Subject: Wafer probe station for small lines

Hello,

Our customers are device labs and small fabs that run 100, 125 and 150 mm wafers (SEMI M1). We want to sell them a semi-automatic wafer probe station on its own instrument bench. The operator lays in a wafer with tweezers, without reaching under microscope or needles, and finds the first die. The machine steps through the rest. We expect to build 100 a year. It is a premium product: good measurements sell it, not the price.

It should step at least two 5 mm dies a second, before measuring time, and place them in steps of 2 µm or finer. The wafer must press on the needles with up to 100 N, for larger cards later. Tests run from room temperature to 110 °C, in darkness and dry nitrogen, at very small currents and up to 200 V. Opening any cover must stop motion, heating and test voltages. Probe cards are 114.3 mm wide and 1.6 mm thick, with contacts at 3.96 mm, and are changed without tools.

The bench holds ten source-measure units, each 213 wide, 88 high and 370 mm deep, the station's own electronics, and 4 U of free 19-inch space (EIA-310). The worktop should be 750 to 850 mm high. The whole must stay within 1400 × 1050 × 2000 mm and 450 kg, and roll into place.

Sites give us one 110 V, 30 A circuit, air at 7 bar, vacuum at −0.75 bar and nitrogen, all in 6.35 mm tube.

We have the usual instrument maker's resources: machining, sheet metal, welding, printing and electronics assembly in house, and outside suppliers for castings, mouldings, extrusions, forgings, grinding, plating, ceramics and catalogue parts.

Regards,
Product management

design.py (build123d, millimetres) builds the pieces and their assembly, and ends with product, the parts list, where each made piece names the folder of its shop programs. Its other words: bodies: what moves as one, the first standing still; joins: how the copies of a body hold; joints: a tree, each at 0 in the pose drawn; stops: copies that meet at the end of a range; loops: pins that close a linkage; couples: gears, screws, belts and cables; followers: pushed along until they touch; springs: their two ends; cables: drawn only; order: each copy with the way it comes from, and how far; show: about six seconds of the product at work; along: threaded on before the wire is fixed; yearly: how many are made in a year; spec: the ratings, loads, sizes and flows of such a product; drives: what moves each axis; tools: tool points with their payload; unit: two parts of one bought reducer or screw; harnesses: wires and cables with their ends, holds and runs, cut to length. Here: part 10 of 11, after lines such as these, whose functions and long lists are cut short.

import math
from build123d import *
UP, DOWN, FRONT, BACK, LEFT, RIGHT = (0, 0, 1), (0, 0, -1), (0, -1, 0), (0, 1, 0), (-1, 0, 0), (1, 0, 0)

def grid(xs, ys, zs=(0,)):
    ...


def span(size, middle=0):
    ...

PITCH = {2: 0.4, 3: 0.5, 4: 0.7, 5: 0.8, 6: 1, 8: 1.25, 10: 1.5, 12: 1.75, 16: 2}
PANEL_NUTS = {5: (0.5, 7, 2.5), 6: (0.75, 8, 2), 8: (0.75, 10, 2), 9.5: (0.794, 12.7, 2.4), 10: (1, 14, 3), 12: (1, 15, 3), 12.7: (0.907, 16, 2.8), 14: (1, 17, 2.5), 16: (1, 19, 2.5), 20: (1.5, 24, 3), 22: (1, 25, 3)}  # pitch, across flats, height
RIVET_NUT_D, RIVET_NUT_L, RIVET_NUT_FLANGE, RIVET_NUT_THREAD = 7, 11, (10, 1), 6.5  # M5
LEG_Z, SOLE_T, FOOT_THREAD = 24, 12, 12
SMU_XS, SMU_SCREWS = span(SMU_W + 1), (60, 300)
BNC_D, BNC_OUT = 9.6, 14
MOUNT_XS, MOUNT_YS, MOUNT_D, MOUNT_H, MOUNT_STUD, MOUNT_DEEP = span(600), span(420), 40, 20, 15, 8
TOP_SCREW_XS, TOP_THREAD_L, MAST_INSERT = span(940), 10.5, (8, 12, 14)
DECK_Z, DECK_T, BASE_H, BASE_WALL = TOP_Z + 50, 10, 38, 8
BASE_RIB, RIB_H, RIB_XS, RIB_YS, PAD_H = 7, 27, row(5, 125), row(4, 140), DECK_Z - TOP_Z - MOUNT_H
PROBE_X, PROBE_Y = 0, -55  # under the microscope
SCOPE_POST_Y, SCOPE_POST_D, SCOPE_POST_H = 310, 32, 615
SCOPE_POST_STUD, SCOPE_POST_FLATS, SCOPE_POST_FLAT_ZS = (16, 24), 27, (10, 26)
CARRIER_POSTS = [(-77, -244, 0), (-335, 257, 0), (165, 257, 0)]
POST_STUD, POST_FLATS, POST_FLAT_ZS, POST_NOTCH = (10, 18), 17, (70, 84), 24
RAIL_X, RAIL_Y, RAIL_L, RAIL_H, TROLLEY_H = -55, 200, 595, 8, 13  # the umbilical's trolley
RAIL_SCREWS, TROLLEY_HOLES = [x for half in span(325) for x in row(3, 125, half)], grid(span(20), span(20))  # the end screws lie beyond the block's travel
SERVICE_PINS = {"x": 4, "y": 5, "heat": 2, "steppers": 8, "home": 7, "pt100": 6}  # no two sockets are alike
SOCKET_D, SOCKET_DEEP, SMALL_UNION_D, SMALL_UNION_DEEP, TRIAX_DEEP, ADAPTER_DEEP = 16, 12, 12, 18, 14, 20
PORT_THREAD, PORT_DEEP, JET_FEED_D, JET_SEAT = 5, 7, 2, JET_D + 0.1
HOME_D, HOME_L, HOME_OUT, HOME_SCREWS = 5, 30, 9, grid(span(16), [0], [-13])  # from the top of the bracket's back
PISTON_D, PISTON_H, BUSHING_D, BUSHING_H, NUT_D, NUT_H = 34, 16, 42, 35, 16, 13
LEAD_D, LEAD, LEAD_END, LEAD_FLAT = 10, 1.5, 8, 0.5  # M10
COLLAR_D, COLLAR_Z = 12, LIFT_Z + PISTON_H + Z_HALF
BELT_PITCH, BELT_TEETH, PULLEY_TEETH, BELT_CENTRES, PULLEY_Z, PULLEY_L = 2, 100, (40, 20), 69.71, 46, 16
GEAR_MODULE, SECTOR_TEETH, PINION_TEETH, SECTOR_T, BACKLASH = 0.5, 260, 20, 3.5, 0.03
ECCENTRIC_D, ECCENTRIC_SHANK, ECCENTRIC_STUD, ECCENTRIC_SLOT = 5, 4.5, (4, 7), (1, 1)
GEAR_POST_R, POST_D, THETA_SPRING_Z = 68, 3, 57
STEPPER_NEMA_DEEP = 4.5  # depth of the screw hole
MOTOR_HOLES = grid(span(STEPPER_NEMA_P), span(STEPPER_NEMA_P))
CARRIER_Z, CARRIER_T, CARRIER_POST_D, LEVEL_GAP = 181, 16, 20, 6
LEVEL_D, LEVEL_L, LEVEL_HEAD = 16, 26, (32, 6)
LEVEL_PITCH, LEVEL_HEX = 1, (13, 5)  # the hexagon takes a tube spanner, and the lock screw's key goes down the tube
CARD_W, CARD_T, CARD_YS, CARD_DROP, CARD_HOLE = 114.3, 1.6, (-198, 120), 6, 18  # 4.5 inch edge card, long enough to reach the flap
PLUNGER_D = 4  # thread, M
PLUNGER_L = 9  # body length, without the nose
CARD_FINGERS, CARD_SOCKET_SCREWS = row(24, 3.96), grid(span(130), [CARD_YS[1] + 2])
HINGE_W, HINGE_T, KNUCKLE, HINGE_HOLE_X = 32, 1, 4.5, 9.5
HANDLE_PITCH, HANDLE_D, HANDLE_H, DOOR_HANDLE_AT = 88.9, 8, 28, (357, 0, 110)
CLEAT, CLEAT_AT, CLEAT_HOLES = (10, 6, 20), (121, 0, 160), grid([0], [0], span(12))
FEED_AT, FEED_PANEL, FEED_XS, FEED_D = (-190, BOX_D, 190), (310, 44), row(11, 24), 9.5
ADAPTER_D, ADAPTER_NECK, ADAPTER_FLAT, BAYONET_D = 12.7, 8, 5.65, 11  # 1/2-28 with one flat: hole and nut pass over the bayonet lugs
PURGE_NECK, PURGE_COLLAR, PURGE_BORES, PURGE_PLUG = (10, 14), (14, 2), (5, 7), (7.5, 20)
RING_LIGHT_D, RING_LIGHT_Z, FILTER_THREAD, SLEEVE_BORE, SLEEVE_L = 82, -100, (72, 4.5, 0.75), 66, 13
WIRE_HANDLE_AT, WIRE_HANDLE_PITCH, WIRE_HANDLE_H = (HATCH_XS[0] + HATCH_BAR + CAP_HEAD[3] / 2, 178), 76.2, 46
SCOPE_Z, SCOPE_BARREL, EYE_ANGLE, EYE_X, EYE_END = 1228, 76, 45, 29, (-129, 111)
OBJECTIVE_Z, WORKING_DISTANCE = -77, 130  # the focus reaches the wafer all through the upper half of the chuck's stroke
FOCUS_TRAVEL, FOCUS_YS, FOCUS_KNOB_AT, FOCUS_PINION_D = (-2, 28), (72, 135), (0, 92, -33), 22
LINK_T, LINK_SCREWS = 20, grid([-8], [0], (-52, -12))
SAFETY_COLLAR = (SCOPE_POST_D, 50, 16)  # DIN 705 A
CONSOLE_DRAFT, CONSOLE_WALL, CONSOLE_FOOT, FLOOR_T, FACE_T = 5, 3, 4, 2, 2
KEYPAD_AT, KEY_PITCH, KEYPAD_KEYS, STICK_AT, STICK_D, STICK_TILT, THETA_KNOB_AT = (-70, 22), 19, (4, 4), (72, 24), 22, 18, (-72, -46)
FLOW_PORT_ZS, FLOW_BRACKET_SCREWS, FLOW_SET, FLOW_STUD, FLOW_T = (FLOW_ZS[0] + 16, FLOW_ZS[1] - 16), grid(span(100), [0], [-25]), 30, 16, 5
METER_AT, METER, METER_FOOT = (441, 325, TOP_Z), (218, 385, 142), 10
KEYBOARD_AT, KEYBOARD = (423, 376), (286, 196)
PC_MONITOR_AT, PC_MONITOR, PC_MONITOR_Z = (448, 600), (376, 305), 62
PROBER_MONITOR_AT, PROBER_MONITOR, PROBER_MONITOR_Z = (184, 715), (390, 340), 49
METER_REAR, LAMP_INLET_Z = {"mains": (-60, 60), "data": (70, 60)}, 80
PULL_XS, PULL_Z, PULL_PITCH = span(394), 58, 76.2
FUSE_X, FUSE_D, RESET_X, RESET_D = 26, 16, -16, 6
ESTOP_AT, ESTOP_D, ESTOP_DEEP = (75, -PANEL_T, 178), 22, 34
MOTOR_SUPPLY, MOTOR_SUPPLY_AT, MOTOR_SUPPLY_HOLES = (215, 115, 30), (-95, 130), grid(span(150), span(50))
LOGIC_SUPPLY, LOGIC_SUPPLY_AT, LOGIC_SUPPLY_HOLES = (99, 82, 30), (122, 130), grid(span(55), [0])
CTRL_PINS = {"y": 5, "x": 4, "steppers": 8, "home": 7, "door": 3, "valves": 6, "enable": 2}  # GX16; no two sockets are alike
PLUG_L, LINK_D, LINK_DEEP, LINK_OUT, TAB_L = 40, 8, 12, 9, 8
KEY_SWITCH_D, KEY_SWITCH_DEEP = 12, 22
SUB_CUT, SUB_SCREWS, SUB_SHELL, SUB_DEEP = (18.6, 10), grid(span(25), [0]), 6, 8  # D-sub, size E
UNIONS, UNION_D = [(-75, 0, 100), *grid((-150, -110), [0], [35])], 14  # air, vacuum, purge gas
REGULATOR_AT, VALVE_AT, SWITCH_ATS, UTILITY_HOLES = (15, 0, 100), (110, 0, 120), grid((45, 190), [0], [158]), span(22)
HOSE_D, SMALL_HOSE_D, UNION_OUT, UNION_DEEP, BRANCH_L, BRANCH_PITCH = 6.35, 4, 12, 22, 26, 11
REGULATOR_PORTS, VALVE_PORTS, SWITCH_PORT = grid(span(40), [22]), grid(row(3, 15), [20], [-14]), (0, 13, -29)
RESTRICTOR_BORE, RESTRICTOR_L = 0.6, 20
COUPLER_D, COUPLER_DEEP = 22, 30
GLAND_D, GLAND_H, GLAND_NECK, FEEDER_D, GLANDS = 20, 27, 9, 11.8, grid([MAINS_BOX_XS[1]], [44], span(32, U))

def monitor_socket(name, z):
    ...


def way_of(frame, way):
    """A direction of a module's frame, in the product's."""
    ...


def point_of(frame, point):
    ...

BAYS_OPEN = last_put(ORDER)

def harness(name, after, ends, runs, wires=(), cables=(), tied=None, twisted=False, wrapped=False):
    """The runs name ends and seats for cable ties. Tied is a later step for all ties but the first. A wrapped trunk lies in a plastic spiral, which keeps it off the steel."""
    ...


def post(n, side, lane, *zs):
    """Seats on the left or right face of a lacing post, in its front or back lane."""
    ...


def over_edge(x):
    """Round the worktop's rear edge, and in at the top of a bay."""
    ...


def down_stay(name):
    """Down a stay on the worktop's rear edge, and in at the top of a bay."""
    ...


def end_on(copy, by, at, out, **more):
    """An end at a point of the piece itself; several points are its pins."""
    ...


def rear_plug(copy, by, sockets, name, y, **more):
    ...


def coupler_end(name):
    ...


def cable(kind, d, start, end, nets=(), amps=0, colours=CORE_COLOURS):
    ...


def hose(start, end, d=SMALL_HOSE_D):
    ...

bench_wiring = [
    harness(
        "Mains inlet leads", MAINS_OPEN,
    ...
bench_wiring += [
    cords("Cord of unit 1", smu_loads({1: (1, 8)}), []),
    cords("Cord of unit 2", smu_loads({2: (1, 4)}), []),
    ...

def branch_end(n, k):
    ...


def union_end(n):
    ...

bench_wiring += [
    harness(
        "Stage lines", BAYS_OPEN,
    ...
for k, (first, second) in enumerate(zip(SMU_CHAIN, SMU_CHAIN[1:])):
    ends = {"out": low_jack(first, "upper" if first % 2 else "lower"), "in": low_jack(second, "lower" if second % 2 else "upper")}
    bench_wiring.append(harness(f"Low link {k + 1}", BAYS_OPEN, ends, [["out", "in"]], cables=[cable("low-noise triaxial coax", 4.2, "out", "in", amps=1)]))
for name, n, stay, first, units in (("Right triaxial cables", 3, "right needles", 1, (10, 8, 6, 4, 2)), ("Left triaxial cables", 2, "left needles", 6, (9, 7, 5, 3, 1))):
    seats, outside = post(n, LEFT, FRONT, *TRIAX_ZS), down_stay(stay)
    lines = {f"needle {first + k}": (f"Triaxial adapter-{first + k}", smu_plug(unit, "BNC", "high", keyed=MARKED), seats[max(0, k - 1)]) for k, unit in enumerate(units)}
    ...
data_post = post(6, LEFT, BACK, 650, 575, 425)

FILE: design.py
bench_wiring += [
    harness(
        "Computer cables", BAYS_OPEN,
        {
            "keyboard": end_on("Keyboard case-1", "lead", (-116, KEYBOARD[1], 10), BACK),
            "mouse": end_on("Mouse-1", "lead", (0, 53, 10), BACK),
            "meter": rear_plug("Meter case-1", "USB-B", METER_REAR, "data", METER[1]),
            "screen": end_on("PC monitor case-1", "HDMI", monitor_socket("video", PC_MONITOR_Z), DOWN, row=RIGHT),
            "monitor": end_on("Prober monitor case-1", "BNC", monitor_socket("video", PROBER_MONITOR_Z - BNC_OUT), DOWN),
            "video": end_on("Video socket-1", "BNC", (0, 0, BNC_OUT), UP),
            "serial": end_on("Serial socket-1", "D-sub 9", (0, 0, SUB_SHELL), UP, row=RIGHT),
            **{f"{name} port": coupler_end(name) for name in ("keyboard", "mouse", "meter", "screen", "serial")},
        },
        [
            ["mouse", "mouse 1", "mouse 2", *over_edge(320), *data_post], ["keyboard", "mouse 1"], ["meter", "meter data", *over_edge(470), data_post[0]], ["screen", "meter data"], ["serial", data_post[2]],
            ["monitor", [313, 738, 1420], [299, 700, 1360], [278, 690, 1324], [208, 765, 1285], "mast side 1", "mast side 2", "mast side 3", *over_edge(240), data_post[0]], [data_post[1], "video"],
            *[[data_post[2], f"{name} port"] for name in ("keyboard", "mouse", "meter", "screen", "serial")],
        ],
        cables=[*[cable("USB cable", 3.6, name, f"{name} port", amps=0.1) for name in ("keyboard", "mouse", "meter")], cable("HDMI cable", 6, "screen", "screen port"), cable("75 ohm coax", 6, "monitor", "video"), cable("Cat6 serial cable", 5.5, "serial", "serial port")],
    ),
]

# Air, vacuum and purge gas at the utility panel and the flow meters
for name, first, second, d in (
    ("Air feed", end_on("Filter regulator-1", "fitting", REGULATOR_PORTS[1], RIGHT), end_on("Bulkhead union-1", "fitting", (0, 0, UNION_OUT), UP), HOSE_D),  # the house's air is pushed into the regulator's other port
    ("Vacuum feed", end_on("Bulkhead union-2", "fitting", (0, 0, -UNION_DEEP), DOWN), end_on("Vacuum restrictor-1", "fitting", (0, 0, RESTRICTOR_L), UP), HOSE_D),
    ("Air switch hose", branch_end(1, 1), end_on("Pressure switch-1", "fitting", SWITCH_PORT, DOWN), SMALL_HOSE_D),
    ("Vacuum switch hose", branch_end(2, 0), end_on("Vacuum switch-1", "fitting", SWITCH_PORT, DOWN), SMALL_HOSE_D),
    *[(f"Purge hose {k}", end_on(f"Flow meter body-{k}", "fitting", (0, FLOW_STUD, FLOW_PORT_ZS[1]), BACK), union_end(k + 2), SMALL_HOSE_D) for k in (1, 2)],
):
    bench_wiring.append(harness(name, BAYS_OPEN, {"from": first, "to": second}, [["from", "to"]], cables=[hose("from", "to", d)]))
bench_wiring.append(harness(
    "Purge feed", BAYS_OPEN,
    {**{f"branch {k + 1}": branch_end(3, k) for k in (0, 1)}, **{f"meter {k}": end_on(f"Flow meter body-{k}", "fitting", (0, FLOW_STUD, FLOW_PORT_ZS[0]), BACK) for k in (1, 2)}},
    [["branch 1", "pan 4"], ["branch 2", "pan 4", *post(4, RIGHT, BACK, 300, 475, 625), *down_stay("purge")[::-1], "meter 1"], ["purge stay 1", "meter 2"]],
    cables=[hose(f"branch {k}", f"meter {k}") for k in (1, 2)],
))

# The product
BEIGE, BLACK, RED, ORANGE, CREAM = "#cdb873 paint", "#232022 paint", "#b8401c paint", "#d8602a paint", "#eadcb0 paint"
STEEL, SHEET, ALU, ALU_SHEET, TOOLING, STAINLESS = "mild steel S235", "steel DC01", "aluminium 6061-T6", "aluminium 5052-H32", "aluminium tooling plate", "stainless steel 303"
STAINLESS_SHEET = "stainless steel 304"


def made(folder, material, finish, *threads, **more):
    return {"folder": folder, "material": material, "finish": finish, **({"threads": sum(threads, [])} if threads else {}), **more}


def bought(name, material, finish, grams, *threads, **more):
    return {"bought": name, "material": material, "finish": finish, "grams": grams, **({"threads": sum(threads, [])} if threads else {}), **more}


def thread(d, points, way, length, male=False, pitch=None):
    return [{"male": male, "d": d, "pitch": pitch or PITCH[d], "from": list(p), "to": list(Vector(*p) + Vector(*way) * length)} for p in points]


def neck(d, length):
    return thread(d, [(0, 0, 0)], DOWN, length, True, PANEL_NUTS[d][0])


def panel_nut(d):
    pitch, flats, high = PANEL_NUTS[d]
    grams = round(0.0085 * high * (0.866 * flats**2 - 0.785 * d**2), 1)
    return bought(f"brass panel nut {d} x {pitch}, hexagon {flats}", "brass", "chrome", grams, thread(d, [(0, 0, 0)], UP, high, pitch=pitch))


def round_socket(pins):
    return bought(f"circular panel connector GX16, {pins} pins with solder cups, {7 if pins < 4 else 5} A", "zinc", "chrome", 9, thread(SOCKET_D, [(0, 0, 0)], UP, 11.5, True, PANEL_NUTS[SOCKET_D][0]))


def round_plug(pins):
    return bought(f"circular cable connector GX16, {pins} contacts, with coupling ring and clamp, {7 if pins < 4 else 5} A", "zinc", "chrome", 23, thread(SOCKET_D, [(0, 0, 6)], UP, 5.5, pitch=PANEL_NUTS[SOCKET_D][0]))


def joint(name, kind, on, moves, frame, at, axis, limits=None, **more):
    return {"name": name, "type": kind, "on": on, "moves": moves, "at": point_of(frame, at), "axis": way_of(frame, axis), **({"range": list(limits)} if limits else {}), **more}


def stop(name, at, first, second):
    return {"joint": name, "at": at, "between": [first, second]}


CASTOR = "low heavy-duty swivel castor, 100 high, top plate 100 x 85, 75 x 32 nylon, 300 kg"
STEPPER = "NEMA stepper motor 17, 42 x 34, D shaft 5, 0.26 N m"
GEAR_RACE = "shielded ball bearing 6808-ZZ, 40 x 52 x 7"
THETA_ROLLERS = "crossed roller bearing 25 x 41 x 8, split inner ring, 3.83 kN"  # in the preloaded class
BALL_PLUNGER = "ball plunger M4 x 9, slot, steel, 4 to 9 N"
DOOR_PIANO, FLAP_PIANO = "piano hinge 32 x 1, 276 long, stainless", "piano stop hinge 32 x 2, 180 long, stainless, stops at 90 degrees"
TURN_LATCH, TOGGLE_LATCH = "quarter-turn surface latch 26 x 26 with friction spring and red knob", "toggle latch 75 x 25, wire bail, stainless, 750 N"
MICROSCOPE = f"stereo zoom microscope 7 to 40 x, barrel 76, working distance {WORKING_DISTANCE}"
FOCUS = "rack and pinion focus mount for a 76 barrel, 30 travel, with friction brake"
ILLUMINATOR, DIMMER = "fibre-optic illuminator, halogen, 110 V 150 W, with fan and thermal cut-out", "bench dimmer for the illuminator, 110 V 2 A"
JOYSTICK, FLOW_METER = "two-axis joystick M22 x 1, spring-centred, with twist grip and button, 5 V", "acrylic flow meter with needle valve, 0 to 25 l/min, 4 mm push-in ports in M10 x 1 studs"
BENCH_METER, PC_KEYBOARD = "bench LCR meter, half rack 3 U, 110 V 45 W", "compact USB keyboard with touch pad, 5 V 0.5 W"
PC_SCREEN, PROBER_SCREEN = "LCD monitor 17 inch, 110 V 30 W", "LCD monitor 17 inch with video input, 110 V 35 W"
SMU = "source-measure unit, half rack 2 U, 200 V 1 A, 110 V 120 W"
HEAT_CONTROLLER = "chuck temperature controller, 19 inch 3 U, 110 V 350 W, 48 V output with over-temperature cut-out and interlock input"
MAIN_BREAKER = "two-pole toggle circuit breaker 30 A 125 V, push-in bezel 40 x 54"
STOP_BUTTON = "emergency stop button M22 x 1, latching, red on a yellow collar, two direct-opening contacts 10 A 125 V"

product = {
    "name": "Semi-automatic wafer probe station",
    "yearly": 100,
    "pieces": {
        "Leg": made("leg", STEEL, BEIGE),
        "Leg sole": made("leg_sole", STEEL, BEIGE),
        "Long rail": made("long_rail", STEEL, BEIGE),
        "Side rail": made("side_rail", STEEL, BEIGE),
        "Centre post": made("centre_post", STEEL, BEIGE),
        "Bearer": made("bearer", STEEL, BEIGE),
        "Floor pan": made("floor_pan", SHEET, BEIGE),
        "Castor pad": made("castor_pad", STEEL, BEIGE),
        "Rack rail": made("rack_rail", STEEL, BEIGE),
        "Worktop": made("worktop", "phenolic laminate", "#1c1a1b plastic"),
        "Mast insert": bought("threaded insert M8 in M12, 14 long", "stainless steel 303", "stainless steel", 6, thread(MAST_INSERT[0], [(0, 0, 0)], UP, MAST_INSERT[2]), thread(MAST_INSERT[1], [(0, 0, 0)], UP, MAST_INSERT[2], True)),
        "Side panel": made("side_panel", SHEET, RED),
        "Lacing post": made("lacing_post", SHEET, "zinc steel"),
        "Cable stay": made("cable_stay", STEEL, BLACK),
        "Levelling foot": bought("levelling foot M12 x 50, steel base 30, 450 kg", "zinc steel", "blackened steel", 95, thread(FOOT_THREAD, [(0, 0, 15)], UP, 50, True)),
        "Castor fork": bought(CASTOR, "zinc steel", "zinc steel", 550),
        "Castor wheel": bought(CASTOR, "PA6", "white plastic", 120),
        "Base casting": made("base_casting", "cast iron", BLACK, thread(POST_STUD[0], CARRIER_POSTS, DOWN, RIB_H), thread(SCOPE_POST_STUD[0], [(PROBE_X, SCOPE_POST_Y, 0)], DOWN, BASE_H)),
        "Base rim": made("base_rim", "cast iron", BEIGE),
        "Long box gasket": bought("self-adhesive sealing strip of soft black foam 3 x 3, 720 long", "foam", "black rubber", 0.7),
        "Short box gasket": bought("self-adhesive sealing strip of soft black foam 5 x 3, 520 long", "foam", "black rubber", 0.8),
        "Port plug": bought("blanking grommet for a 20 hole in 3 mm sheet, black EPDM", "rubber EPDM", "black rubber", 1.7),
        "Box sleeve": bought("spacer sleeve 5.3 x 8 x 5", "stainless steel 303", "stainless steel", 1.1),
        "Rubber mount": bought("rubber buffer mount 40 x 20 M8, stud and tapped hole", "rubber NR", "black rubber", 65, thread(8, [(0, 0, 0)], UP, MOUNT_DEEP), thread(8, [(0, 0, MOUNT_H)], UP, MOUNT_STUD, True)),
        "Platen": made("platen", STEEL, "blackened steel"),
        "Long bumper": made("long_bumper", ALU, "black anodised aluminium"),
        "Short bumper": made("short_bumper", ALU, "black anodised aluminium"),
        "Long cushion": bought("self-adhesive strip of firm microcellular polyurethane foam 6 x 2, 640 long", "foam", "black rubber", 3.7),
        "Short cushion": bought("self-adhesive strip of firm microcellular polyurethane foam 6 x 2, 380 long", "foam", "black rubber", 2.2),
        "X home strip": made("x_home_strip", STEEL, "zinc steel"),
        "Y home strip": made("y_home_strip", STEEL, "zinc steel"),
        "Trolley rail": bought("miniature profile rail 12, 595 long, with one long block", "stainless steel 420", "ground steel", 370),
        "Trolley block": bought("miniature profile rail 12, 595 long, with one long block", "stainless steel 420", "ground steel", 54, thread(3, [(x, y, TROLLEY_H) for x, y, _ in TROLLEY_HOLES], DOWN, 4.5)),
        "Trolley bracket": made("trolley_bracket", ALU, "aluminium"),
        "Umbilical arm": made("umbilical_arm", "stainless steel 304", "stainless steel"),
        "Chain tray": made("chain_tray", STAINLESS_SHEET, "stainless steel"),
        "X tow bracket": made("x_tow_bracket", STAINLESS_SHEET, "stainless steel"),
        "Y tow bracket": made("y_tow_bracket", STAINLESS_SHEET, "stainless steel"),
        "Cable bridge": made("cable_bridge", STAINLESS_SHEET, "stainless steel"),
        "Lead tab": made("lead_tab", STAINLESS_SHEET, "stainless steel"),
        "X chain": bought("drag chain 15 x 20 inside, R 38, 20 links and fixed bracket", "PA6-GF30", "black plastic", 115),
        "Y chain": bought("drag chain 15 x 20 inside, R 38, 13 links and fixed bracket", "PA6-GF30", "black plastic", 75),
        "Chain end": bought("moving bracket with tie tongue for drag chain 15 x 20", "PA6-GF30", "black plastic", 6),
        "Tie mount": bought("saddle mount 15 x 10 for cable ties, for a countersunk M3", "PA6", "black plastic", 0.6),
        "Earth stud": bought("earth stud M5 with collar and nut", "brass", "brass", 5, thread(5, [(0, 0, 0)], DOWN, 8, True)),
        "Frame earth stud": bought("weld-on earth stud M5 with collar and nut", STEEL, "copper", 4),
        "Service plate": made("service_plate", STAINLESS_SHEET, "stainless steel"),
        "X motor socket": round_socket(SERVICE_PINS["x"]),
        "Y motor socket": round_socket(SERVICE_PINS["y"]),
        "Heater socket": round_socket(SERVICE_PINS["heat"]),
        "Stepper socket": round_socket(SERVICE_PINS["steppers"]),
        "Home socket": round_socket(SERVICE_PINS["home"]),
        "Pt100 socket": round_socket(SERVICE_PINS["pt100"]),
        "Small bulkhead union": bought("push-in bulkhead union M12 x 1, 4 mm tube", "brass", "chrome", 16, neck(SMALL_UNION_D, 12)),
        "Forcer": made("forcer", ALU, "black anodised aluminium"),
        "Forcer board": made("forcer_board", "FR4", "green plastic"),
        "Motor core": made("motor_core", "electrical steel NO20", "steel"),
        "Motor coil": made("motor_coil", "copper winding", "copper"),
        "Motor magnet": bought("block magnet NdFeB N42SH 32 x 10 x 5", "magnet NdFeB", "chrome", 12),
        "Motor potting": made("motor_potting", "cast epoxy", "black plastic"),
        "Air jet": bought("sapphire orifice 0.12 in a brass insert 4 x 5", "brass", "brass", 0.5),

        "Air fitting": bought("push-in pneumatic fitting M5, 4 mm tube, straight, all metal, 150 C", "brass", "chrome", 4, thread(5, [(0, 0, 0)], DOWN, 4, True)),
        "Tow eye": made("tow_eye", "acetal (POM)", "white plastic"),
        "Sensor bracket": made("sensor_bracket", STAINLESS_SHEET, "stainless steel"),
        "Home sensor": bought("inductive proximity sensor M5 x 0.5 x 30 without LED, range 1.5, PNP, 24 V 10 mA", "stainless steel 303", "stainless steel", 4, neck(HOME_D, HOME_L)),
        "Z body": made("z_body", ALU, "black anodised aluminium"),
        "Main bushing": made("main_bushing", "bronze CuSn12", "bronze"),
        "Piston": made("piston", STAINLESS, "stainless steel"),
        "Lead nut": made("lead_nut", "bronze CuSn12", "bronze", thread(LEAD_D, [(0, 0, 0)], UP, NUT_H)),
        "Lead screw": made("lead_screw", STAINLESS, "stainless steel", thread(LEAD_D, [(0, 0, LEAD_END)], UP, COLLAR_Z - LEAD_END, True)),
        "Screw bearing outer": {"bought": "BEARING 608"},
        "Screw bearing inner": {"bought": "BEARING 608"},
        "Guide roller": {"bought": "BEARING 683"},
        "Pulley spacer": bought("spacer ring 8 x 12 x 2", "steel", "steel", 1),
        "Lift lever": made("lift_lever", "tool steel O1", "chrome"),
        "Ball bush": bought("linear ball bush 8 x 15 x 24, standard, 274 N", "bearing steel", "ground steel", 16),
        "Lift pin": made("lift_pin", "tool steel O1", "chrome"),
        "Lift cup": made("lift_cup", "brass C360", "brass"),
        "Stop rod": made("stop_rod", STAINLESS, "stainless steel"),
        "Z spring": made("z_spring", "stainless steel 304", "stainless steel"),
        "Z plate": made("z_plate", STEEL, "chrome"),
        "Theta plate": made("theta_plate", ALU, "black anodised aluminium"),
        "Theta pivot": made("theta_pivot", "brass C360", "brass"),
        "Clamp ring": made("clamp_ring", STAINLESS, "stainless steel"),
        "Theta bearing inner": bought(THETA_ROLLERS, "bearing steel", "ground steel", 21),
        "Theta bearing outer": bought(THETA_ROLLERS, "bearing steel", "ground steel", 29),
        "Theta gear": made("theta_gear", "brass C360", "brass"),
        "Short spring post": bought("anchor post for extension springs M3, 14 high", STAINLESS, "stainless steel", 1.3, thread(POST_D, [(0, 0, 0)], DOWN, SECTOR_T, True)),
        "Long spring post": bought("anchor post for extension springs M3, 24 high", STAINLESS, "stainless steel", 2, thread(POST_D, [(0, 0, 0)], DOWN, 5, True)),
        "Theta spring": made("theta_spring", "stainless steel 304", "stainless steel"),
        "Wafer pin": made("wafer_pin", "PEEK", "#b8a688 plastic"),
        "Eccentric pin": made("eccentric_pin", STAINLESS, "stainless steel", thread(ECCENTRIC_STUD[0], [(0, 0, -ECCENTRIC_SHANK)], DOWN, ECCENTRIC_STUD[1], True)),
        "Theta roller": {"bought": "BEARING 623"},
        "Gear bearing inner": bought(GEAR_RACE, "bearing steel", "ground steel", 15),
        "Gear bearing outer": bought(GEAR_RACE, "bearing steel", "ground steel", 18),
        "Theta pinion": bought("anti-backlash spur gear module 0.5, 20 teeth, bore 5, with hub, halves preloaded to 20 N mm", "steel C45", "steel", 9, thread(3, [(0, 2.5, 8.5)], BACK, 4.5)),
        "Screw pulley": bought("timing pulley GT2, 40 teeth, 6 mm belt, bore 8", "aluminium 6061", "aluminium", 15, thread(4, [(0, 4, 3.5)], BACK, 5)),
        "Motor pulley": bought("timing pulley GT2, 20 teeth, 6 mm belt, bore 5", "aluminium 6061", "aluminium", 6, thread(3, [(0, 2.5, 3.5)], BACK, 5.5)),
        "Z belt": bought(f"timing belt round-tooth 2 mm, 6 wide, endless, {BELT_TEETH * BELT_PITCH} long, {BELT_TEETH} teeth", "rubber", "black rubber", 1.5, flexible=True),
        "Motor plate": made("motor_plate", "stainless steel 304", "stainless steel"),
        "Stepper caps": bought(STEPPER, "die-cast aluminium", "aluminium", 53.2, thread(3, MOTOR_HOLES, DOWN, STEPPER_NEMA_DEEP)),
        "Stepper stator": bought(STEPPER, "laminated steel", "black paint", 162.6),
        "Stepper leads": bought(STEPPER, "copper wire in pvc", "red plastic", 0.23),
        "Stepper shaft": bought(STEPPER, STAINLESS, "ground steel", 4.1),
        "Chuck shield": made("chuck_shield", ALU, "aluminium"),
        "Chuck insulator": made("chuck_insulator", "ceramic machinable", "white plastic"),
        "Chuck heater": bought("mica foil heater 130 x 1 with three holes, 48 V 250 W with thermal fuse 172 C 10 A", "mica", "grey plastic", 30),
        "Chuck guard": made("chuck_guard", ALU, "aluminium"),
        "Chuck isolator": made("chuck_isolator", "ceramic Al2O3", "white plastic"),
        "Chuck": made("chuck", ALU, "gold"),
        "Zone jet": bought("sapphire orifice 0.2 in a stainless press-in insert 3 x 3", STAINLESS, "stainless steel", 0.15),
        "Chuck sensor": bought("Pt100 surface sensor in a ceramic body 3 x 3 x 20", "ceramic", "white plastic", 1),
        "Vacuum elbow": bought("push-in pneumatic fitting M5, 4 mm tube, swivel elbow, all metal, 150 C", "brass", "chrome", 8, thread(PORT_THREAD, [(0, 0, 0)], DOWN, 4, True)),
        "Solder tag": bought("solder tag M2, tinned brass", "brass", "chrome", 0.1),
        "Insulating screw": bought("PEEK socket cap screw M4 x 25", "PEEK", "#b8a688 plastic", 0.6, thread(4, [(0, 0, 0)], DOWN, 25, True)),
        "Wafer": bought("silicon wafer 150 mm, SEMI M1", "silicon", "#5a6070 paint", 27.5, prop=True),
        "Carrier post": made("carrier_post", STAINLESS, "stainless steel", thread(POST_STUD[0], [(0, 0, 0)], DOWN, POST_STUD[1], True)),
        "Ring carrier": made("ring_carrier", TOOLING, ORANGE, thread(LEVEL_D, CARRIER_POSTS, UP, CARRIER_T, pitch=LEVEL_PITCH)),
        "Levelling screw": made("levelling_screw", STAINLESS, "stainless steel", thread(LEVEL_D, [(0, 0, 0)], UP, LEVEL_L - 2, True, LEVEL_PITCH)),
        "Insert ring": made("insert_ring", ALU, "black anodised aluminium"),
        "Card rail": made("card_rail", ALU, "black anodised aluminium"),
        "Card guide": made("card_guide", ALU, "black anodised aluminium"),
        "Ball plunger body": bought(BALL_PLUNGER, "mild steel", "blackened steel", 0.67, thread(PLUNGER_D, [(0, 0, 0)], DOWN, PLUNGER_L, True)),
        "Ball plunger ball": bought(BALL_PLUNGER, "hardened steel", "hardened steel", 0.064),
        "Probe card": made("probe_card", "FR4", "green plastic"),
        "Card knob": bought("pull knob 12 x 12, tapped M3", "aluminium", "aluminium", 2.2, thread(3, [(0, 0, 0)], UP, 8)),
        "Probe needle": made("probe_needle", "beryllium copper", "copper", flexible=True),
        "Needle ring": made("needle_ring", "cast epoxy", "black plastic"),
        "Card socket": bought("card edge connector, 48 contacts at 3.96, for a 4.5 inch probe card", "PBT", "#2a4a8a plastic", 22, thread(3, CARD_SOCKET_SCREWS, UP, CARD_DROP)),
        "Hood": made("hood", ALU_SHEET, BLACK),
        "Left wall": made("left_wall", ALU_SHEET, BLACK),
        "Right wall": made("right_wall", ALU_SHEET, BLACK),
        "Door skin": made("door_skin", ALU_SHEET, BLACK),
        "Door side": made("door_side", ALU_SHEET, BLACK),
        "Front trap": made("front_trap", ALU_SHEET, BLACK),
        "Side trap": made("side_trap", ALU_SHEET, BLACK),
        "Flap": made("flap", ALU_SHEET, BLACK),
        "Flap frame": made("flap_frame", ALU_SHEET, BLACK),
        "Flap strike": made("flap_strike", SHEET, "zinc steel"),
        "Feedthrough panel": made("feedthrough_panel", ALU_SHEET, "aluminium"),
        "Hatch frame": made("hatch_frame", TOOLING, BLACK),
        "Hatch guide": made("hatch_guide", "acetal (POM)", "black plastic"),
        "Hatch cover": made("hatch_cover", ALU_SHEET, BLACK),
        "Hatch slide": made("hatch_slide", "stainless steel 304", "stainless steel"),
        "Hatch seal": made("hatch_seal", "foam", "black rubber"),
        "Magnetic catch": bought("magnetic catch 35 x 24, 2 kg, two M4", "PA6", "black plastic", 20, thread(4, grid([0], [0], span(12)), BACK, 10)),
        "Lead cleat": bought("cable tie cleat 20 x 10, two M3 inserts", "PA6", "black plastic", 2, thread(3, CLEAT_HOLES, BACK, CLEAT[1])),
        "Door switch": bought("magnetic interlock switch 55 x 22, 24 V 0.4 A, two M4", "PBT", "black plastic", 25, thread(4, grid([0], [0], span(11)), BACK, 10)),
        "Flap switch": bought("self-adhesive magnetic interlock switch 28 x 12, 24 V 0.4 A", "PBT", "black plastic", 4),
        "Hatch switch": bought("self-adhesive magnetic interlock switch 28 x 12 with a lead at each end, for wiring in series, 24 V 0.4 A", "PBT", "black plastic", 4),
        "Door magnet": bought("block magnet NdFeB 20 x 10 x 5", "magnet NdFeB", "chrome", 7.5),
        "Hinge seal": bought("self-adhesive EPDM sealing strip 12 x 1.5, cut to 302 with mitred ends", "rubber EPDM", "black rubber", 7),
        "Door buffer": {"bought": f"FOOT 12x{KNUCKLE}"},
        "Door hinge fixed leaf": bought(DOOR_PIANO, "stainless steel 304", "stainless steel", 56),
        "Door hinge moving leaf": bought(DOOR_PIANO, "stainless steel 304", "stainless steel", 46),
        "Flap hinge fixed leaf": bought(FLAP_PIANO, "stainless steel 304", "stainless steel", 85),
        "Flap hinge moving leaf": bought(FLAP_PIANO, "stainless steel 304", "stainless steel", 75),
        "Bow handle": bought("bow handle 8 round, 88.9 centres, M4", "brass", "chrome", 55, thread(4, grid(span(HANDLE_PITCH), [0]), UP, 10)),
        "Wire handle": bought("bow handle 5 round, 76.2 centres, M3", "brass", "chrome", 26, thread(3, grid(span(WIRE_HANDLE_PITCH), [0]), UP, 10)),
        "Turn latch base": bought(TURN_LATCH, "zinc steel", "zinc steel", 15),
        "Turn latch lever": bought(TURN_LATCH, "zinc steel", "zinc steel", 15),
        "Turn latch knob": bought(TURN_LATCH, "PVC", "#d0182a plastic", 10),
        "Latch base": bought(TOGGLE_LATCH, "stainless steel 304", "stainless steel", 9),
        "Latch lever": bought(TOGGLE_LATCH, "stainless steel 304", "stainless steel", 13),
        "Latch bail": bought(TOGGLE_LATCH, "stainless steel 304", "stainless steel", 5),
        "Latch hook": bought("catch plate for toggle latch 75, 25 wide, stainless, 1000 N", "stainless steel 304", "stainless steel", 5),
        "Triaxial socket": bought("triaxial bulkhead socket, three lugs, 3/8-32", "brass", "chrome", 12, neck(FEED_D, 9)),
        "Triaxial adapter": bought("triaxial bulkhead adapter, jack to jack, three lugs, 1/2-28", "brass", "chrome", 22, neck(ADAPTER_D, ADAPTER_NECK)),
        "Interlock socket": round_socket(3),
        "Socket nut": panel_nut(FEED_D),
        "Adapter nut": panel_nut(ADAPTER_D),
        "Purge pipe": made("purge_pipe", STAINLESS, "stainless steel", neck(*PURGE_NECK)),
        "Purge plug": bought("filter plug of black open-cell foam, 7.5 x 20", "foam", "black rubber", 0.03),
        "Microscope post": made("microscope_post", STAINLESS, "stainless steel", thread(SCOPE_POST_STUD[0], [(0, 0, 0)], DOWN, SCOPE_POST_STUD[1], True)),
        "Cross clamp": made("cross_clamp", ALU, BLACK),
        "Safety collar": bought("set collar DIN 705 A, 32 x 50 x 16, M8", "mild steel", "blackened steel", 140, thread(8, [(-SCOPE_POST_D / 2, 0, 0)], LEFT, (SAFETY_COLLAR[1] - SCOPE_POST_D) / 2)),
        "Boom": made("boom", ALU, "grey anodised aluminium"),
        "Boom link": made("boom_link", ALU, BLACK),
        "Boom washer": bought("large washer M10, 10.5 x 30 x 2.5", "stainless steel 304", "stainless steel", 12),
        "Focus block": bought(FOCUS, "aluminium", "#3a3835 paint", 750, thread(6, [(x, FOCUS_YS[1], z) for x, _, z in LINK_SCREWS], FRONT, 14)),
        "Focus slide": bought(FOCUS, "aluminium", CREAM, 380, thread(4, [(-SCOPE_BARREL / 2, 0, -12)], LEFT, 9)),
        "Focus knobs": bought(FOCUS, "ABS", "black plastic", 140),
        "Microscope body": bought(MICROSCOPE, "aluminium", CREAM, 1250, thread(48, [(0, 0, OBJECTIVE_Z)], UP, 5, pitch=0.75)),
        "Microscope eyepieces": bought(MICROSCOPE, "aluminium", "black paint", 220),
        "Ring light": bought("fibre-optic ring light M48 x 0.75, filter thread M72 x 0.75, with a 1 m guide in a steel sheath", "aluminium", "black paint", 220, thread(48, [(0, 0, OBJECTIVE_Z)], UP, 4, True, 0.75), thread(FILTER_THREAD[0], [(0, 0, RING_LIGHT_Z)], UP, FILTER_THREAD[1] + 1.5, pitch=FILTER_THREAD[2])),
        "Light sleeve": made("light_sleeve", ALU, "black anodised aluminium", thread(FILTER_THREAD[0], [(0, 0, 0)], DOWN, FILTER_THREAD[1], True, FILTER_THREAD[2])),
        "Illuminator case": bought(ILLUMINATOR, "steel", "#3a2c22 paint", 2400),
        "Illuminator fittings": bought(ILLUMINATOR, "aluminium", "aluminium", 30),
        "Dimmer case": bought(DIMMER, "steel", "black paint", 600),
        "Dimmer knob": bought(DIMMER, "aluminium", "aluminium", 20),
        "Console case": made("console_case", "PA12", BEIGE),
        "Console floor": made("console_floor", SHEET, "zinc steel"),
        "Console face": made("console_face", ALU_SHEET, "#4c4632 paint"),
        "Console keypad": bought("matrix keypad 4 x 4, 19 mm keys, push-in", "ABS", "#f4f0e0 plastic", 70),
        "Theta knob": bought("rotary encoder M10 x 1 with skirted knob, 5 V", "ABS", "black plastic", 18, neck(10, 7)),
        "Joystick base": bought(JOYSTICK, "zinc", "chrome", 80, neck(STICK_D, 10)),
        "Joystick stick": bought(JOYSTICK, "aluminium", "#b49a78 paint", 40),
        "Joystick button": bought(JOYSTICK, "ABS", "#7a1c1c plastic", 1),
        "Tapping screw": {"bought": "TAPPING 2.9x9.5"},
        "Rubber foot": {"bought": f"FOOT 12x{CONSOLE_FOOT}"},
        "Mast": made("mast", STEEL, BEIGE),
        "Mast plate": made("mast_plate", STEEL, BEIGE),
        "Mast gusset": made("mast_gusset", STEEL, BEIGE),
        "Shelf plate": made("shelf_plate", STEEL, "zinc steel"),
        "Shelf tray": made("shelf_tray", SHEET, BEIGE),
        "Shelf cover": made("shelf_cover", SHEET, BEIGE),
        "Shelf face": made("shelf_face", ALU_SHEET, "#4c4632 paint"),
        "Number keypad": bought("matrix keypad 4 x 5, 19 mm keys, push-in", "ABS", "#f4f0e0 plastic", 85),
        "Cursor keypad": bought("matrix keypad 1 x 5, 19 mm keys, push-in", "ABS", "#6c7478 plastic", 25),
        "Function keypad": bought("matrix keypad 6 x 5, 19 mm keys, push-in", "ABS", "#f2d21c plastic", 125),
        "Flow bracket": made("flow_bracket", "stainless steel 304", "stainless steel"),
        "Flow meter body": bought(FLOW_METER, "acrylic", "clear", 125, thread(10, grid([0], [0], FLOW_PORT_ZS), BACK, FLOW_STUD, True, 1)),
        "Flow meter knob": bought(FLOW_METER, "ABS", "black plastic", 8),
        "Meter case": bought(BENCH_METER, "aluminium", "#a8906a paint", 5600),
        "Meter panel": bought(BENCH_METER, "aluminium", "#e6d09c paint", 140),
        "Meter display": bought(BENCH_METER, "acrylic", "#3c2a18 plastic", 30),
        "Meter keys": bought(BENCH_METER, "ABS", "#f6f0d0 plastic", 25),
        "Meter sockets": bought(BENCH_METER, "brass", "chrome", 25),
        "Keyboard case": bought(PC_KEYBOARD, "ABS", "#1e1c1c plastic", 480),
        "Keyboard keys": bought(PC_KEYBOARD, "ABS", "#2c2a2a plastic", 90),
        "PC monitor case": bought(PC_SCREEN, "ABS", "#45423e plastic", 3400),
        "PC monitor screen": bought(PC_SCREEN, "glass", "#3e3524 plastic", 300),
        "PC monitor buttons": bought(PC_SCREEN, "ABS", "grey plastic", 0.2),
        "Prober monitor case": bought(PROBER_SCREEN, "ABS", "#161616 plastic", 4000),
        "Prober monitor screen": bought(PROBER_SCREEN, "glass", "#2a251e plastic", 320),
        "Prober monitor buttons": bought(PROBER_SCREEN, "ABS", "chrome", 0.5),
        "Mouse": bought("USB mouse, 5 V 0.5 W", "ABS", "#262422 plastic", 85),
        "Instrument tray": made("instrument_tray", SHEET, BEIGE),
        "SMU case": bought(SMU, "steel", "#d9d3bd paint", 3150, thread(4, grid([0], SMU_SCREWS), UP, 8)),
        "SMU display": bought(SMU, "acrylic", "#15161a plastic", 30),
        "SMU keys": bought(SMU, "ABS", "#8b8878 plastic", 10),
        "SMU high jacks": bought(SMU, "PA6", "#c8372d plastic", 0.5),
        "SMU low jacks": bought(SMU, "PA6", "black plastic", 0.5),
        "Low branch": bought("triaxial F adapter, one plug to two jacks, three lugs", "brass", "chrome", 42),
        "Heat controller case": bought(HEAT_CONTROLLER, "steel", "#4a3026 paint", 11000),
        "Heat controller keys": bought(HEAT_CONTROLLER, "ABS", "#8b8878 plastic", 10),
        "Heat controller buttons": bought(HEAT_CONTROLLER, "PC", "#efdcc0 plastic", 10),
        "Upper blank": made("upper_blank", ALU_SHEET, BEIGE),
        "Lower blank": made("lower_blank", ALU_SHEET, BEIGE),
        "Rear cover": made("rear_cover", ALU_SHEET, BEIGE),
        "Cable entry": made("cable_entry", SHEET, BEIGE),
        "Card pocket": bought("self-adhesive card pocket 148 x 118", "PVC", "#f6f0dc plastic", 25),
        "Controller front": made("controller_front", ALU_SHEET, BEIGE),
        "Controller chassis": made("controller_chassis", SHEET, "zinc steel"),
        "Controller rear": made("controller_rear", SHEET, "zinc steel"),
        "Controller lid": made("controller_lid", SHEET, "zinc steel"),
        "Fan plate": made("fan_plate", SHEET, BLACK),
        "Fuse plate": made("fuse_plate", ALU_SHEET, BEIGE),
        "Processor board": made("processor_board", "FR4", "green plastic"),
        "Driver board": made("driver_board", "FR4", "green plastic"),
        "Keypad board": made("keypad_board", "FR4", "green plastic"),
        "Standoff": {"bought": "STANDOFF M3x8"},
        "Fan": bought("axial fan 120 x 120 x 38, 24 V 7 W, 185 m3/h, metal frame", "aluminium", "black paint", 390),
        "Motor supply": bought("enclosed power supply 24 V 350 W, 14.6 A, 215 x 115 x 30", "aluminium", "aluminium", 760, thread(4, MOTOR_SUPPLY_HOLES, UP, 6)),
        "Logic supply": bought("enclosed power supply 24 V 50 W, 2.2 A, 99 x 82 x 30", "aluminium", "aluminium", 230, thread(3, LOGIC_SUPPLY_HOLES, UP, 6)),
        "Rack handle": bought("rack handle, 76.2 centres, M4", "aluminium", "aluminium", 32, thread(4, grid(span(PULL_PITCH), [0]), UP, 10)),
        "Breaker body": bought("two-pole toggle circuit breaker 10 A 125 V, push-in bezel 40 x 54", "PA6", "black plastic", 85),
        "Breaker toggle": bought("two-pole toggle circuit breaker 10 A 125 V, push-in bezel 40 x 54", "PA6", "white plastic", 3),
        "Fuse holder": bought("panel fuse holder M16 x 1 with fuse 6.3 x 32, 10 A", "bakelite", "black plastic", 18, neck(FUSE_D, 10)),
        "Stop button body": bought(STOP_BUTTON, "PA6", "#f2d21c plastic", 35, neck(ESTOP_D, 12)),
        "Stop button head": bought(STOP_BUTTON, "PA6", "#d0182a plastic", 15),
        "Reset button": bought("miniature push button M6 x 0.75, 30 V 0.5 A", "brass", "chrome", 5, neck(RESET_D, 7)),
        "Earth jack": bought("4 mm earth socket M8 x 0.75", "brass", "chrome", 7, neck(8, 12)),
        "Earth plug": bought("4 mm banana plug of an earthing cord", "PVC", "#3a2418 plastic", 8),
        "Mains inlet": bought("IEC appliance inlet C14, 10 A, push-in, 1.5 mm panel", "PA6", "black plastic", 12),
        "Valve socket": round_socket(CTRL_PINS["valves"]),
        "Enable socket": round_socket(CTRL_PINS["enable"]),
        "Link socket": bought("circular panel connector M8, 4 contacts with solder cups, 30 V 4 A", "brass", "chrome", 7, neck(LINK_D, 8)),
        "Heat enable socket": bought("circular panel connector M8, 3 contacts with solder cups, 30 V 4 A", "brass", "chrome", 7, neck(LINK_D, 8)),
        "Service key switch": bought("key switch M12 x 1, key trapped when on, 30 V 1 A", "zinc", "chrome", 14, neck(KEY_SWITCH_D, 10)),
        "Video socket": bought("BNC bulkhead socket, 75 ohms, 3/8-32", "brass", "chrome", 11, neck(FEED_D, 9)),
        "Serial socket": bought("D-sub connector, 9 pins with solder cups, M3 clinch nuts, 3 A", "zinc steel", "zinc steel", 7, thread(3, SUB_SCREWS, DOWN, 5)),
        "Jack screw": bought("D-sub jack screw M3 x 6, hexagon 5", "brass", "chrome", 1, thread(3, [(0, 0, 0)], DOWN, 6, True)),
        "Round plug 2": round_plug(2),
        "Round plug 3": round_plug(3),
        "Round plug 4": round_plug(4),
        "Round plug 5": round_plug(5),
        "Round plug 6": round_plug(6),
        "Round plug 7": round_plug(7),
        "Round plug 8": round_plug(8),
        "Power strip": bought("19 inch power strip 1 U, 8 x C13, 110 V 15 A with breaker", "aluminium", "black paint", 1100),
        "Mains panel": made("mains_panel", ALU_SHEET, "aluminium"),
        "Mains box": made("mains_box", SHEET, "zinc steel"),
        "Main inlet": bought("locking appliance inlet, 250 V 32 A, flange 39 x 39, screw terminals", "PA6", "black plastic", 35),
        "Main breaker body": bought(MAIN_BREAKER, "PA6", "black plastic", 85),
        "Main breaker toggle": bought(MAIN_BREAKER, "PA6", "white plastic", 3),
        "Cable gland": bought("cable gland M20 x 1.5, for 7 to 13 mm", "brass", "chrome", 55, neck(GLAND_D, GLAND_NECK)),
        "Utility panel": made("utility_panel", ALU_SHEET, BEIGE),
        "Bulkhead union": bought("push-in bulkhead union M14 x 1, 6.35 mm tube", "brass", "chrome", 28, neck(UNION_D, 16)),
        "Filter regulator": bought("filter regulator with gauge, 5 um, 0.5 to 8 bar, 6.35 mm push-in ports", "aluminium", "grey paint", 260, thread(4, grid(UTILITY_HOLES, [0]), BACK, 9)),
        "Regulator spacer": bought("aluminium spacer 4.3 x 10 x 15", "aluminium", "aluminium", 2.6),
        "Vacuum valve": bought("solenoid valve 3/2 for vacuum, 24 V 3 W, 6.35 mm push-in ports", "aluminium", "aluminium", 110, thread(4, grid(UTILITY_HOLES, [0]), BACK, 7)),
        "Pressure switch": bought("diaphragm pressure switch, set to 4.5 bar, contact 24 V 1 A, 4 mm push-in port", "PBT", "grey plastic", 45, thread(4, grid(UTILITY_HOLES, [0]), BACK, 7)),
        "Vacuum switch": bought("diaphragm vacuum switch, set to -0.5 bar, contact 24 V 1 A, 4 mm push-in port", "PBT", "grey plastic", 45, thread(4, grid(UTILITY_HOLES, [0]), BACK, 7)),
        "Hose branch": bought("plug-in pneumatic Y reducer, stem 6.35, two 4 mm push-in ports", "PBT", "black plastic", 5),
        "Vacuum restrictor": bought("plug-in pneumatic orifice 0.6, stem 6.35, 6.35 mm push-in port", "PBT", "black plastic", 3),
        "USB-A coupler": bought("panel feed-through connector USB-A, socket to socket, M22 x 1", "PA6", "black plastic", 16, neck(COUPLER_D, 14)),
        "HDMI coupler": bought("panel feed-through connector HDMI, socket to socket, M22 x 1", "PA6", "black plastic", 16, neck(COUPLER_D, 14)),
        "RJ45 coupler": bought("panel feed-through connector RJ45, socket to socket, M22 x 1", "PA6", "black plastic", 16, neck(COUPLER_D, 14)),
        "Button screw M3x5": {"bought": "ISO7380 M3x5", "finish": "stainless steel"},
        "Button screw M3x6": {"bought": "ISO7380 M3x6", "finish": "stainless steel"},
        "Button screw M3x8": {"bought": "ISO7380 M3x8", "finish": "stainless steel"},
        "Button screw M3x10": {"bought": "ISO7380 M3x10", "finish": "stainless steel"},
        "Button screw M3x12": {"bought": "ISO7380 M3x12", "finish": "stainless steel"},
        "Button screw M4x6": {"bought": "ISO7380 M4x6", "finish": "stainless steel"},
        "Button screw M4x8": {"bought": "ISO7380 M4x8", "finish": "stainless steel"},
        "Button screw M4x10": {"bought": "ISO7380 M4x10", "finish": "stainless steel"},
        "Button screw M4x12": {"bought": "ISO7380 M4x12", "finish": "stainless steel"},
        "Button screw M4x16": {"bought": "ISO7380 M4x16", "finish": "stainless steel"},
        "Button screw M5x10": {"bought": "ISO7380 M5x10", "finish": "stainless steel"},
        "Button screw M5x12": {"bought": "ISO7380 M5x12", "finish": "stainless steel"},
        "Button screw M8x10": {"bought": "ISO7380 M8x10", "finish": "stainless steel"},
        "Cap screw M2x3": {"bought": "ISO4762 M2x3", "finish": "stainless steel"},
        "Cap screw M3x8": {"bought": "ISO4762 M3x8", "finish": "stainless steel"},
        "Cap screw M3x10": {"bought": "ISO4762 M3x10", "finish": "stainless steel"},
        "Cap screw M3x22": {"bought": "ISO4762 M3x22", "finish": "stainless steel"},
        "Cap screw M4x12": {"bought": "ISO4762 M4x12", "finish": "stainless steel"},
        "Cap screw M4x25": {"bought": "ISO4762 M4x25", "finish": "stainless steel"},
        "Cap screw M4x45": {"bought": "ISO4762 M4x45", "finish": "stainless steel"},
        "Cap screw M6x30": {"bought": "ISO4762 M6x30", "finish": "stainless steel"},
        "Cap screw M6x45": {"bought": "ISO4762 M6x45", "finish": "stainless steel"},
        "Cap screw M6x50": {"bought": "ISO4762 M6x50", "finish": "stainless steel"},
        "Cap screw M8x20": {"bought": "ISO4762 M8x20", "finish": "stainless steel"},
        "Cap screw M8x25": {"bought": "ISO4762 M8x25", "finish": "stainless steel"},
        "Cap screw M8x40": {"bought": "ISO4762 M8x40", "finish": "stainless steel"},
        "Cap screw M10x30": {"bought": "ISO4762 M10x30", "finish": "stainless steel"},
        "Set screw M3x5": {"bought": "ISO4026 M3x5", "finish": "stainless steel"},
        "Set screw M4x5": {"bought": "ISO4026 M4x5", "finish": "stainless steel"},
        "Set screw M4x10": {"bought": "ISO4026 M4x10", "finish": "stainless steel"},
        "Set screw M5x5": {"bought": "ISO4026 M5x5", "finish": "stainless steel"},
        "Set screw M8x10": {"bought": "ISO4026 M8x10", "finish": "stainless steel"},
        "Sunk screw M3x6": {"bought": "ISO10642 M3x6", "finish": "stainless steel"},
        "Sunk screw M3x8": {"bought": "ISO10642 M3x8", "finish": "stainless steel"},
        "Sunk screw M3x16": {"bought": "ISO10642 M3x16", "finish": "stainless steel"},
        "Sunk screw M4x16": {"bought": "ISO10642 M4x16", "finish": "stainless steel"},
        "Sunk screw M4x20": {"bought": "ISO10642 M4x20", "finish": "stainless steel"},
        "Sunk screw M4x25": {"bought": "ISO10642 M4x25", "finish": "stainless steel"},
        "Sunk screw M4x45": {"bought": "ISO10642 M4x45", "finish": "stainless steel"},
        "Sunk screw M5x16": {"bought": "ISO10642 M5x16", "finish": "stainless steel"},
        "Nut M3": {"bought": "ISO4032 M3", "finish": "stainless steel"},
        "Nut M4": {"bought": "ISO4032 M4", "finish": "stainless steel"},
        "Nut M5": {"bought": "ISO4032 M5", "finish": "stainless steel"},
        "Clinch nut M3": {"bought": "CLINCH M3"},
        "Clinch nut M4": {"bought": "CLINCH M4"},
        "Clinch stud": {"bought": "STUD M3x8", "finish": BEIGE},
        "Rivet nut": bought("blind rivet nut M5 with flat head, for a 3 mm wall", "zinc steel", "zinc steel", 2, thread(5, [(0, 0, -RIVET_NUT_L)], UP, RIVET_NUT_THREAD)),
        "Panel nut M5": panel_nut(5),
        "Panel nut M6": panel_nut(6),
        "Panel nut M8": panel_nut(8),
        "Panel nut M10": panel_nut(10),
        "Panel nut M12": panel_nut(12),
        "Panel nut M14": panel_nut(14),
        "Panel nut M16": panel_nut(16),
        "Panel nut M20": panel_nut(20),
        "Panel nut M22": panel_nut(22),
        "Dowel 3x10": {"bought": "ISO2338 3x10"},
        "Dowel 3x18": {"bought": "ISO2338 3x18"},
        "Dowel 4x30": {"bought": "ISO2338 4x30"},
        "Dowel 6x45": {"bought": "ISO2338 6x45"},
    },
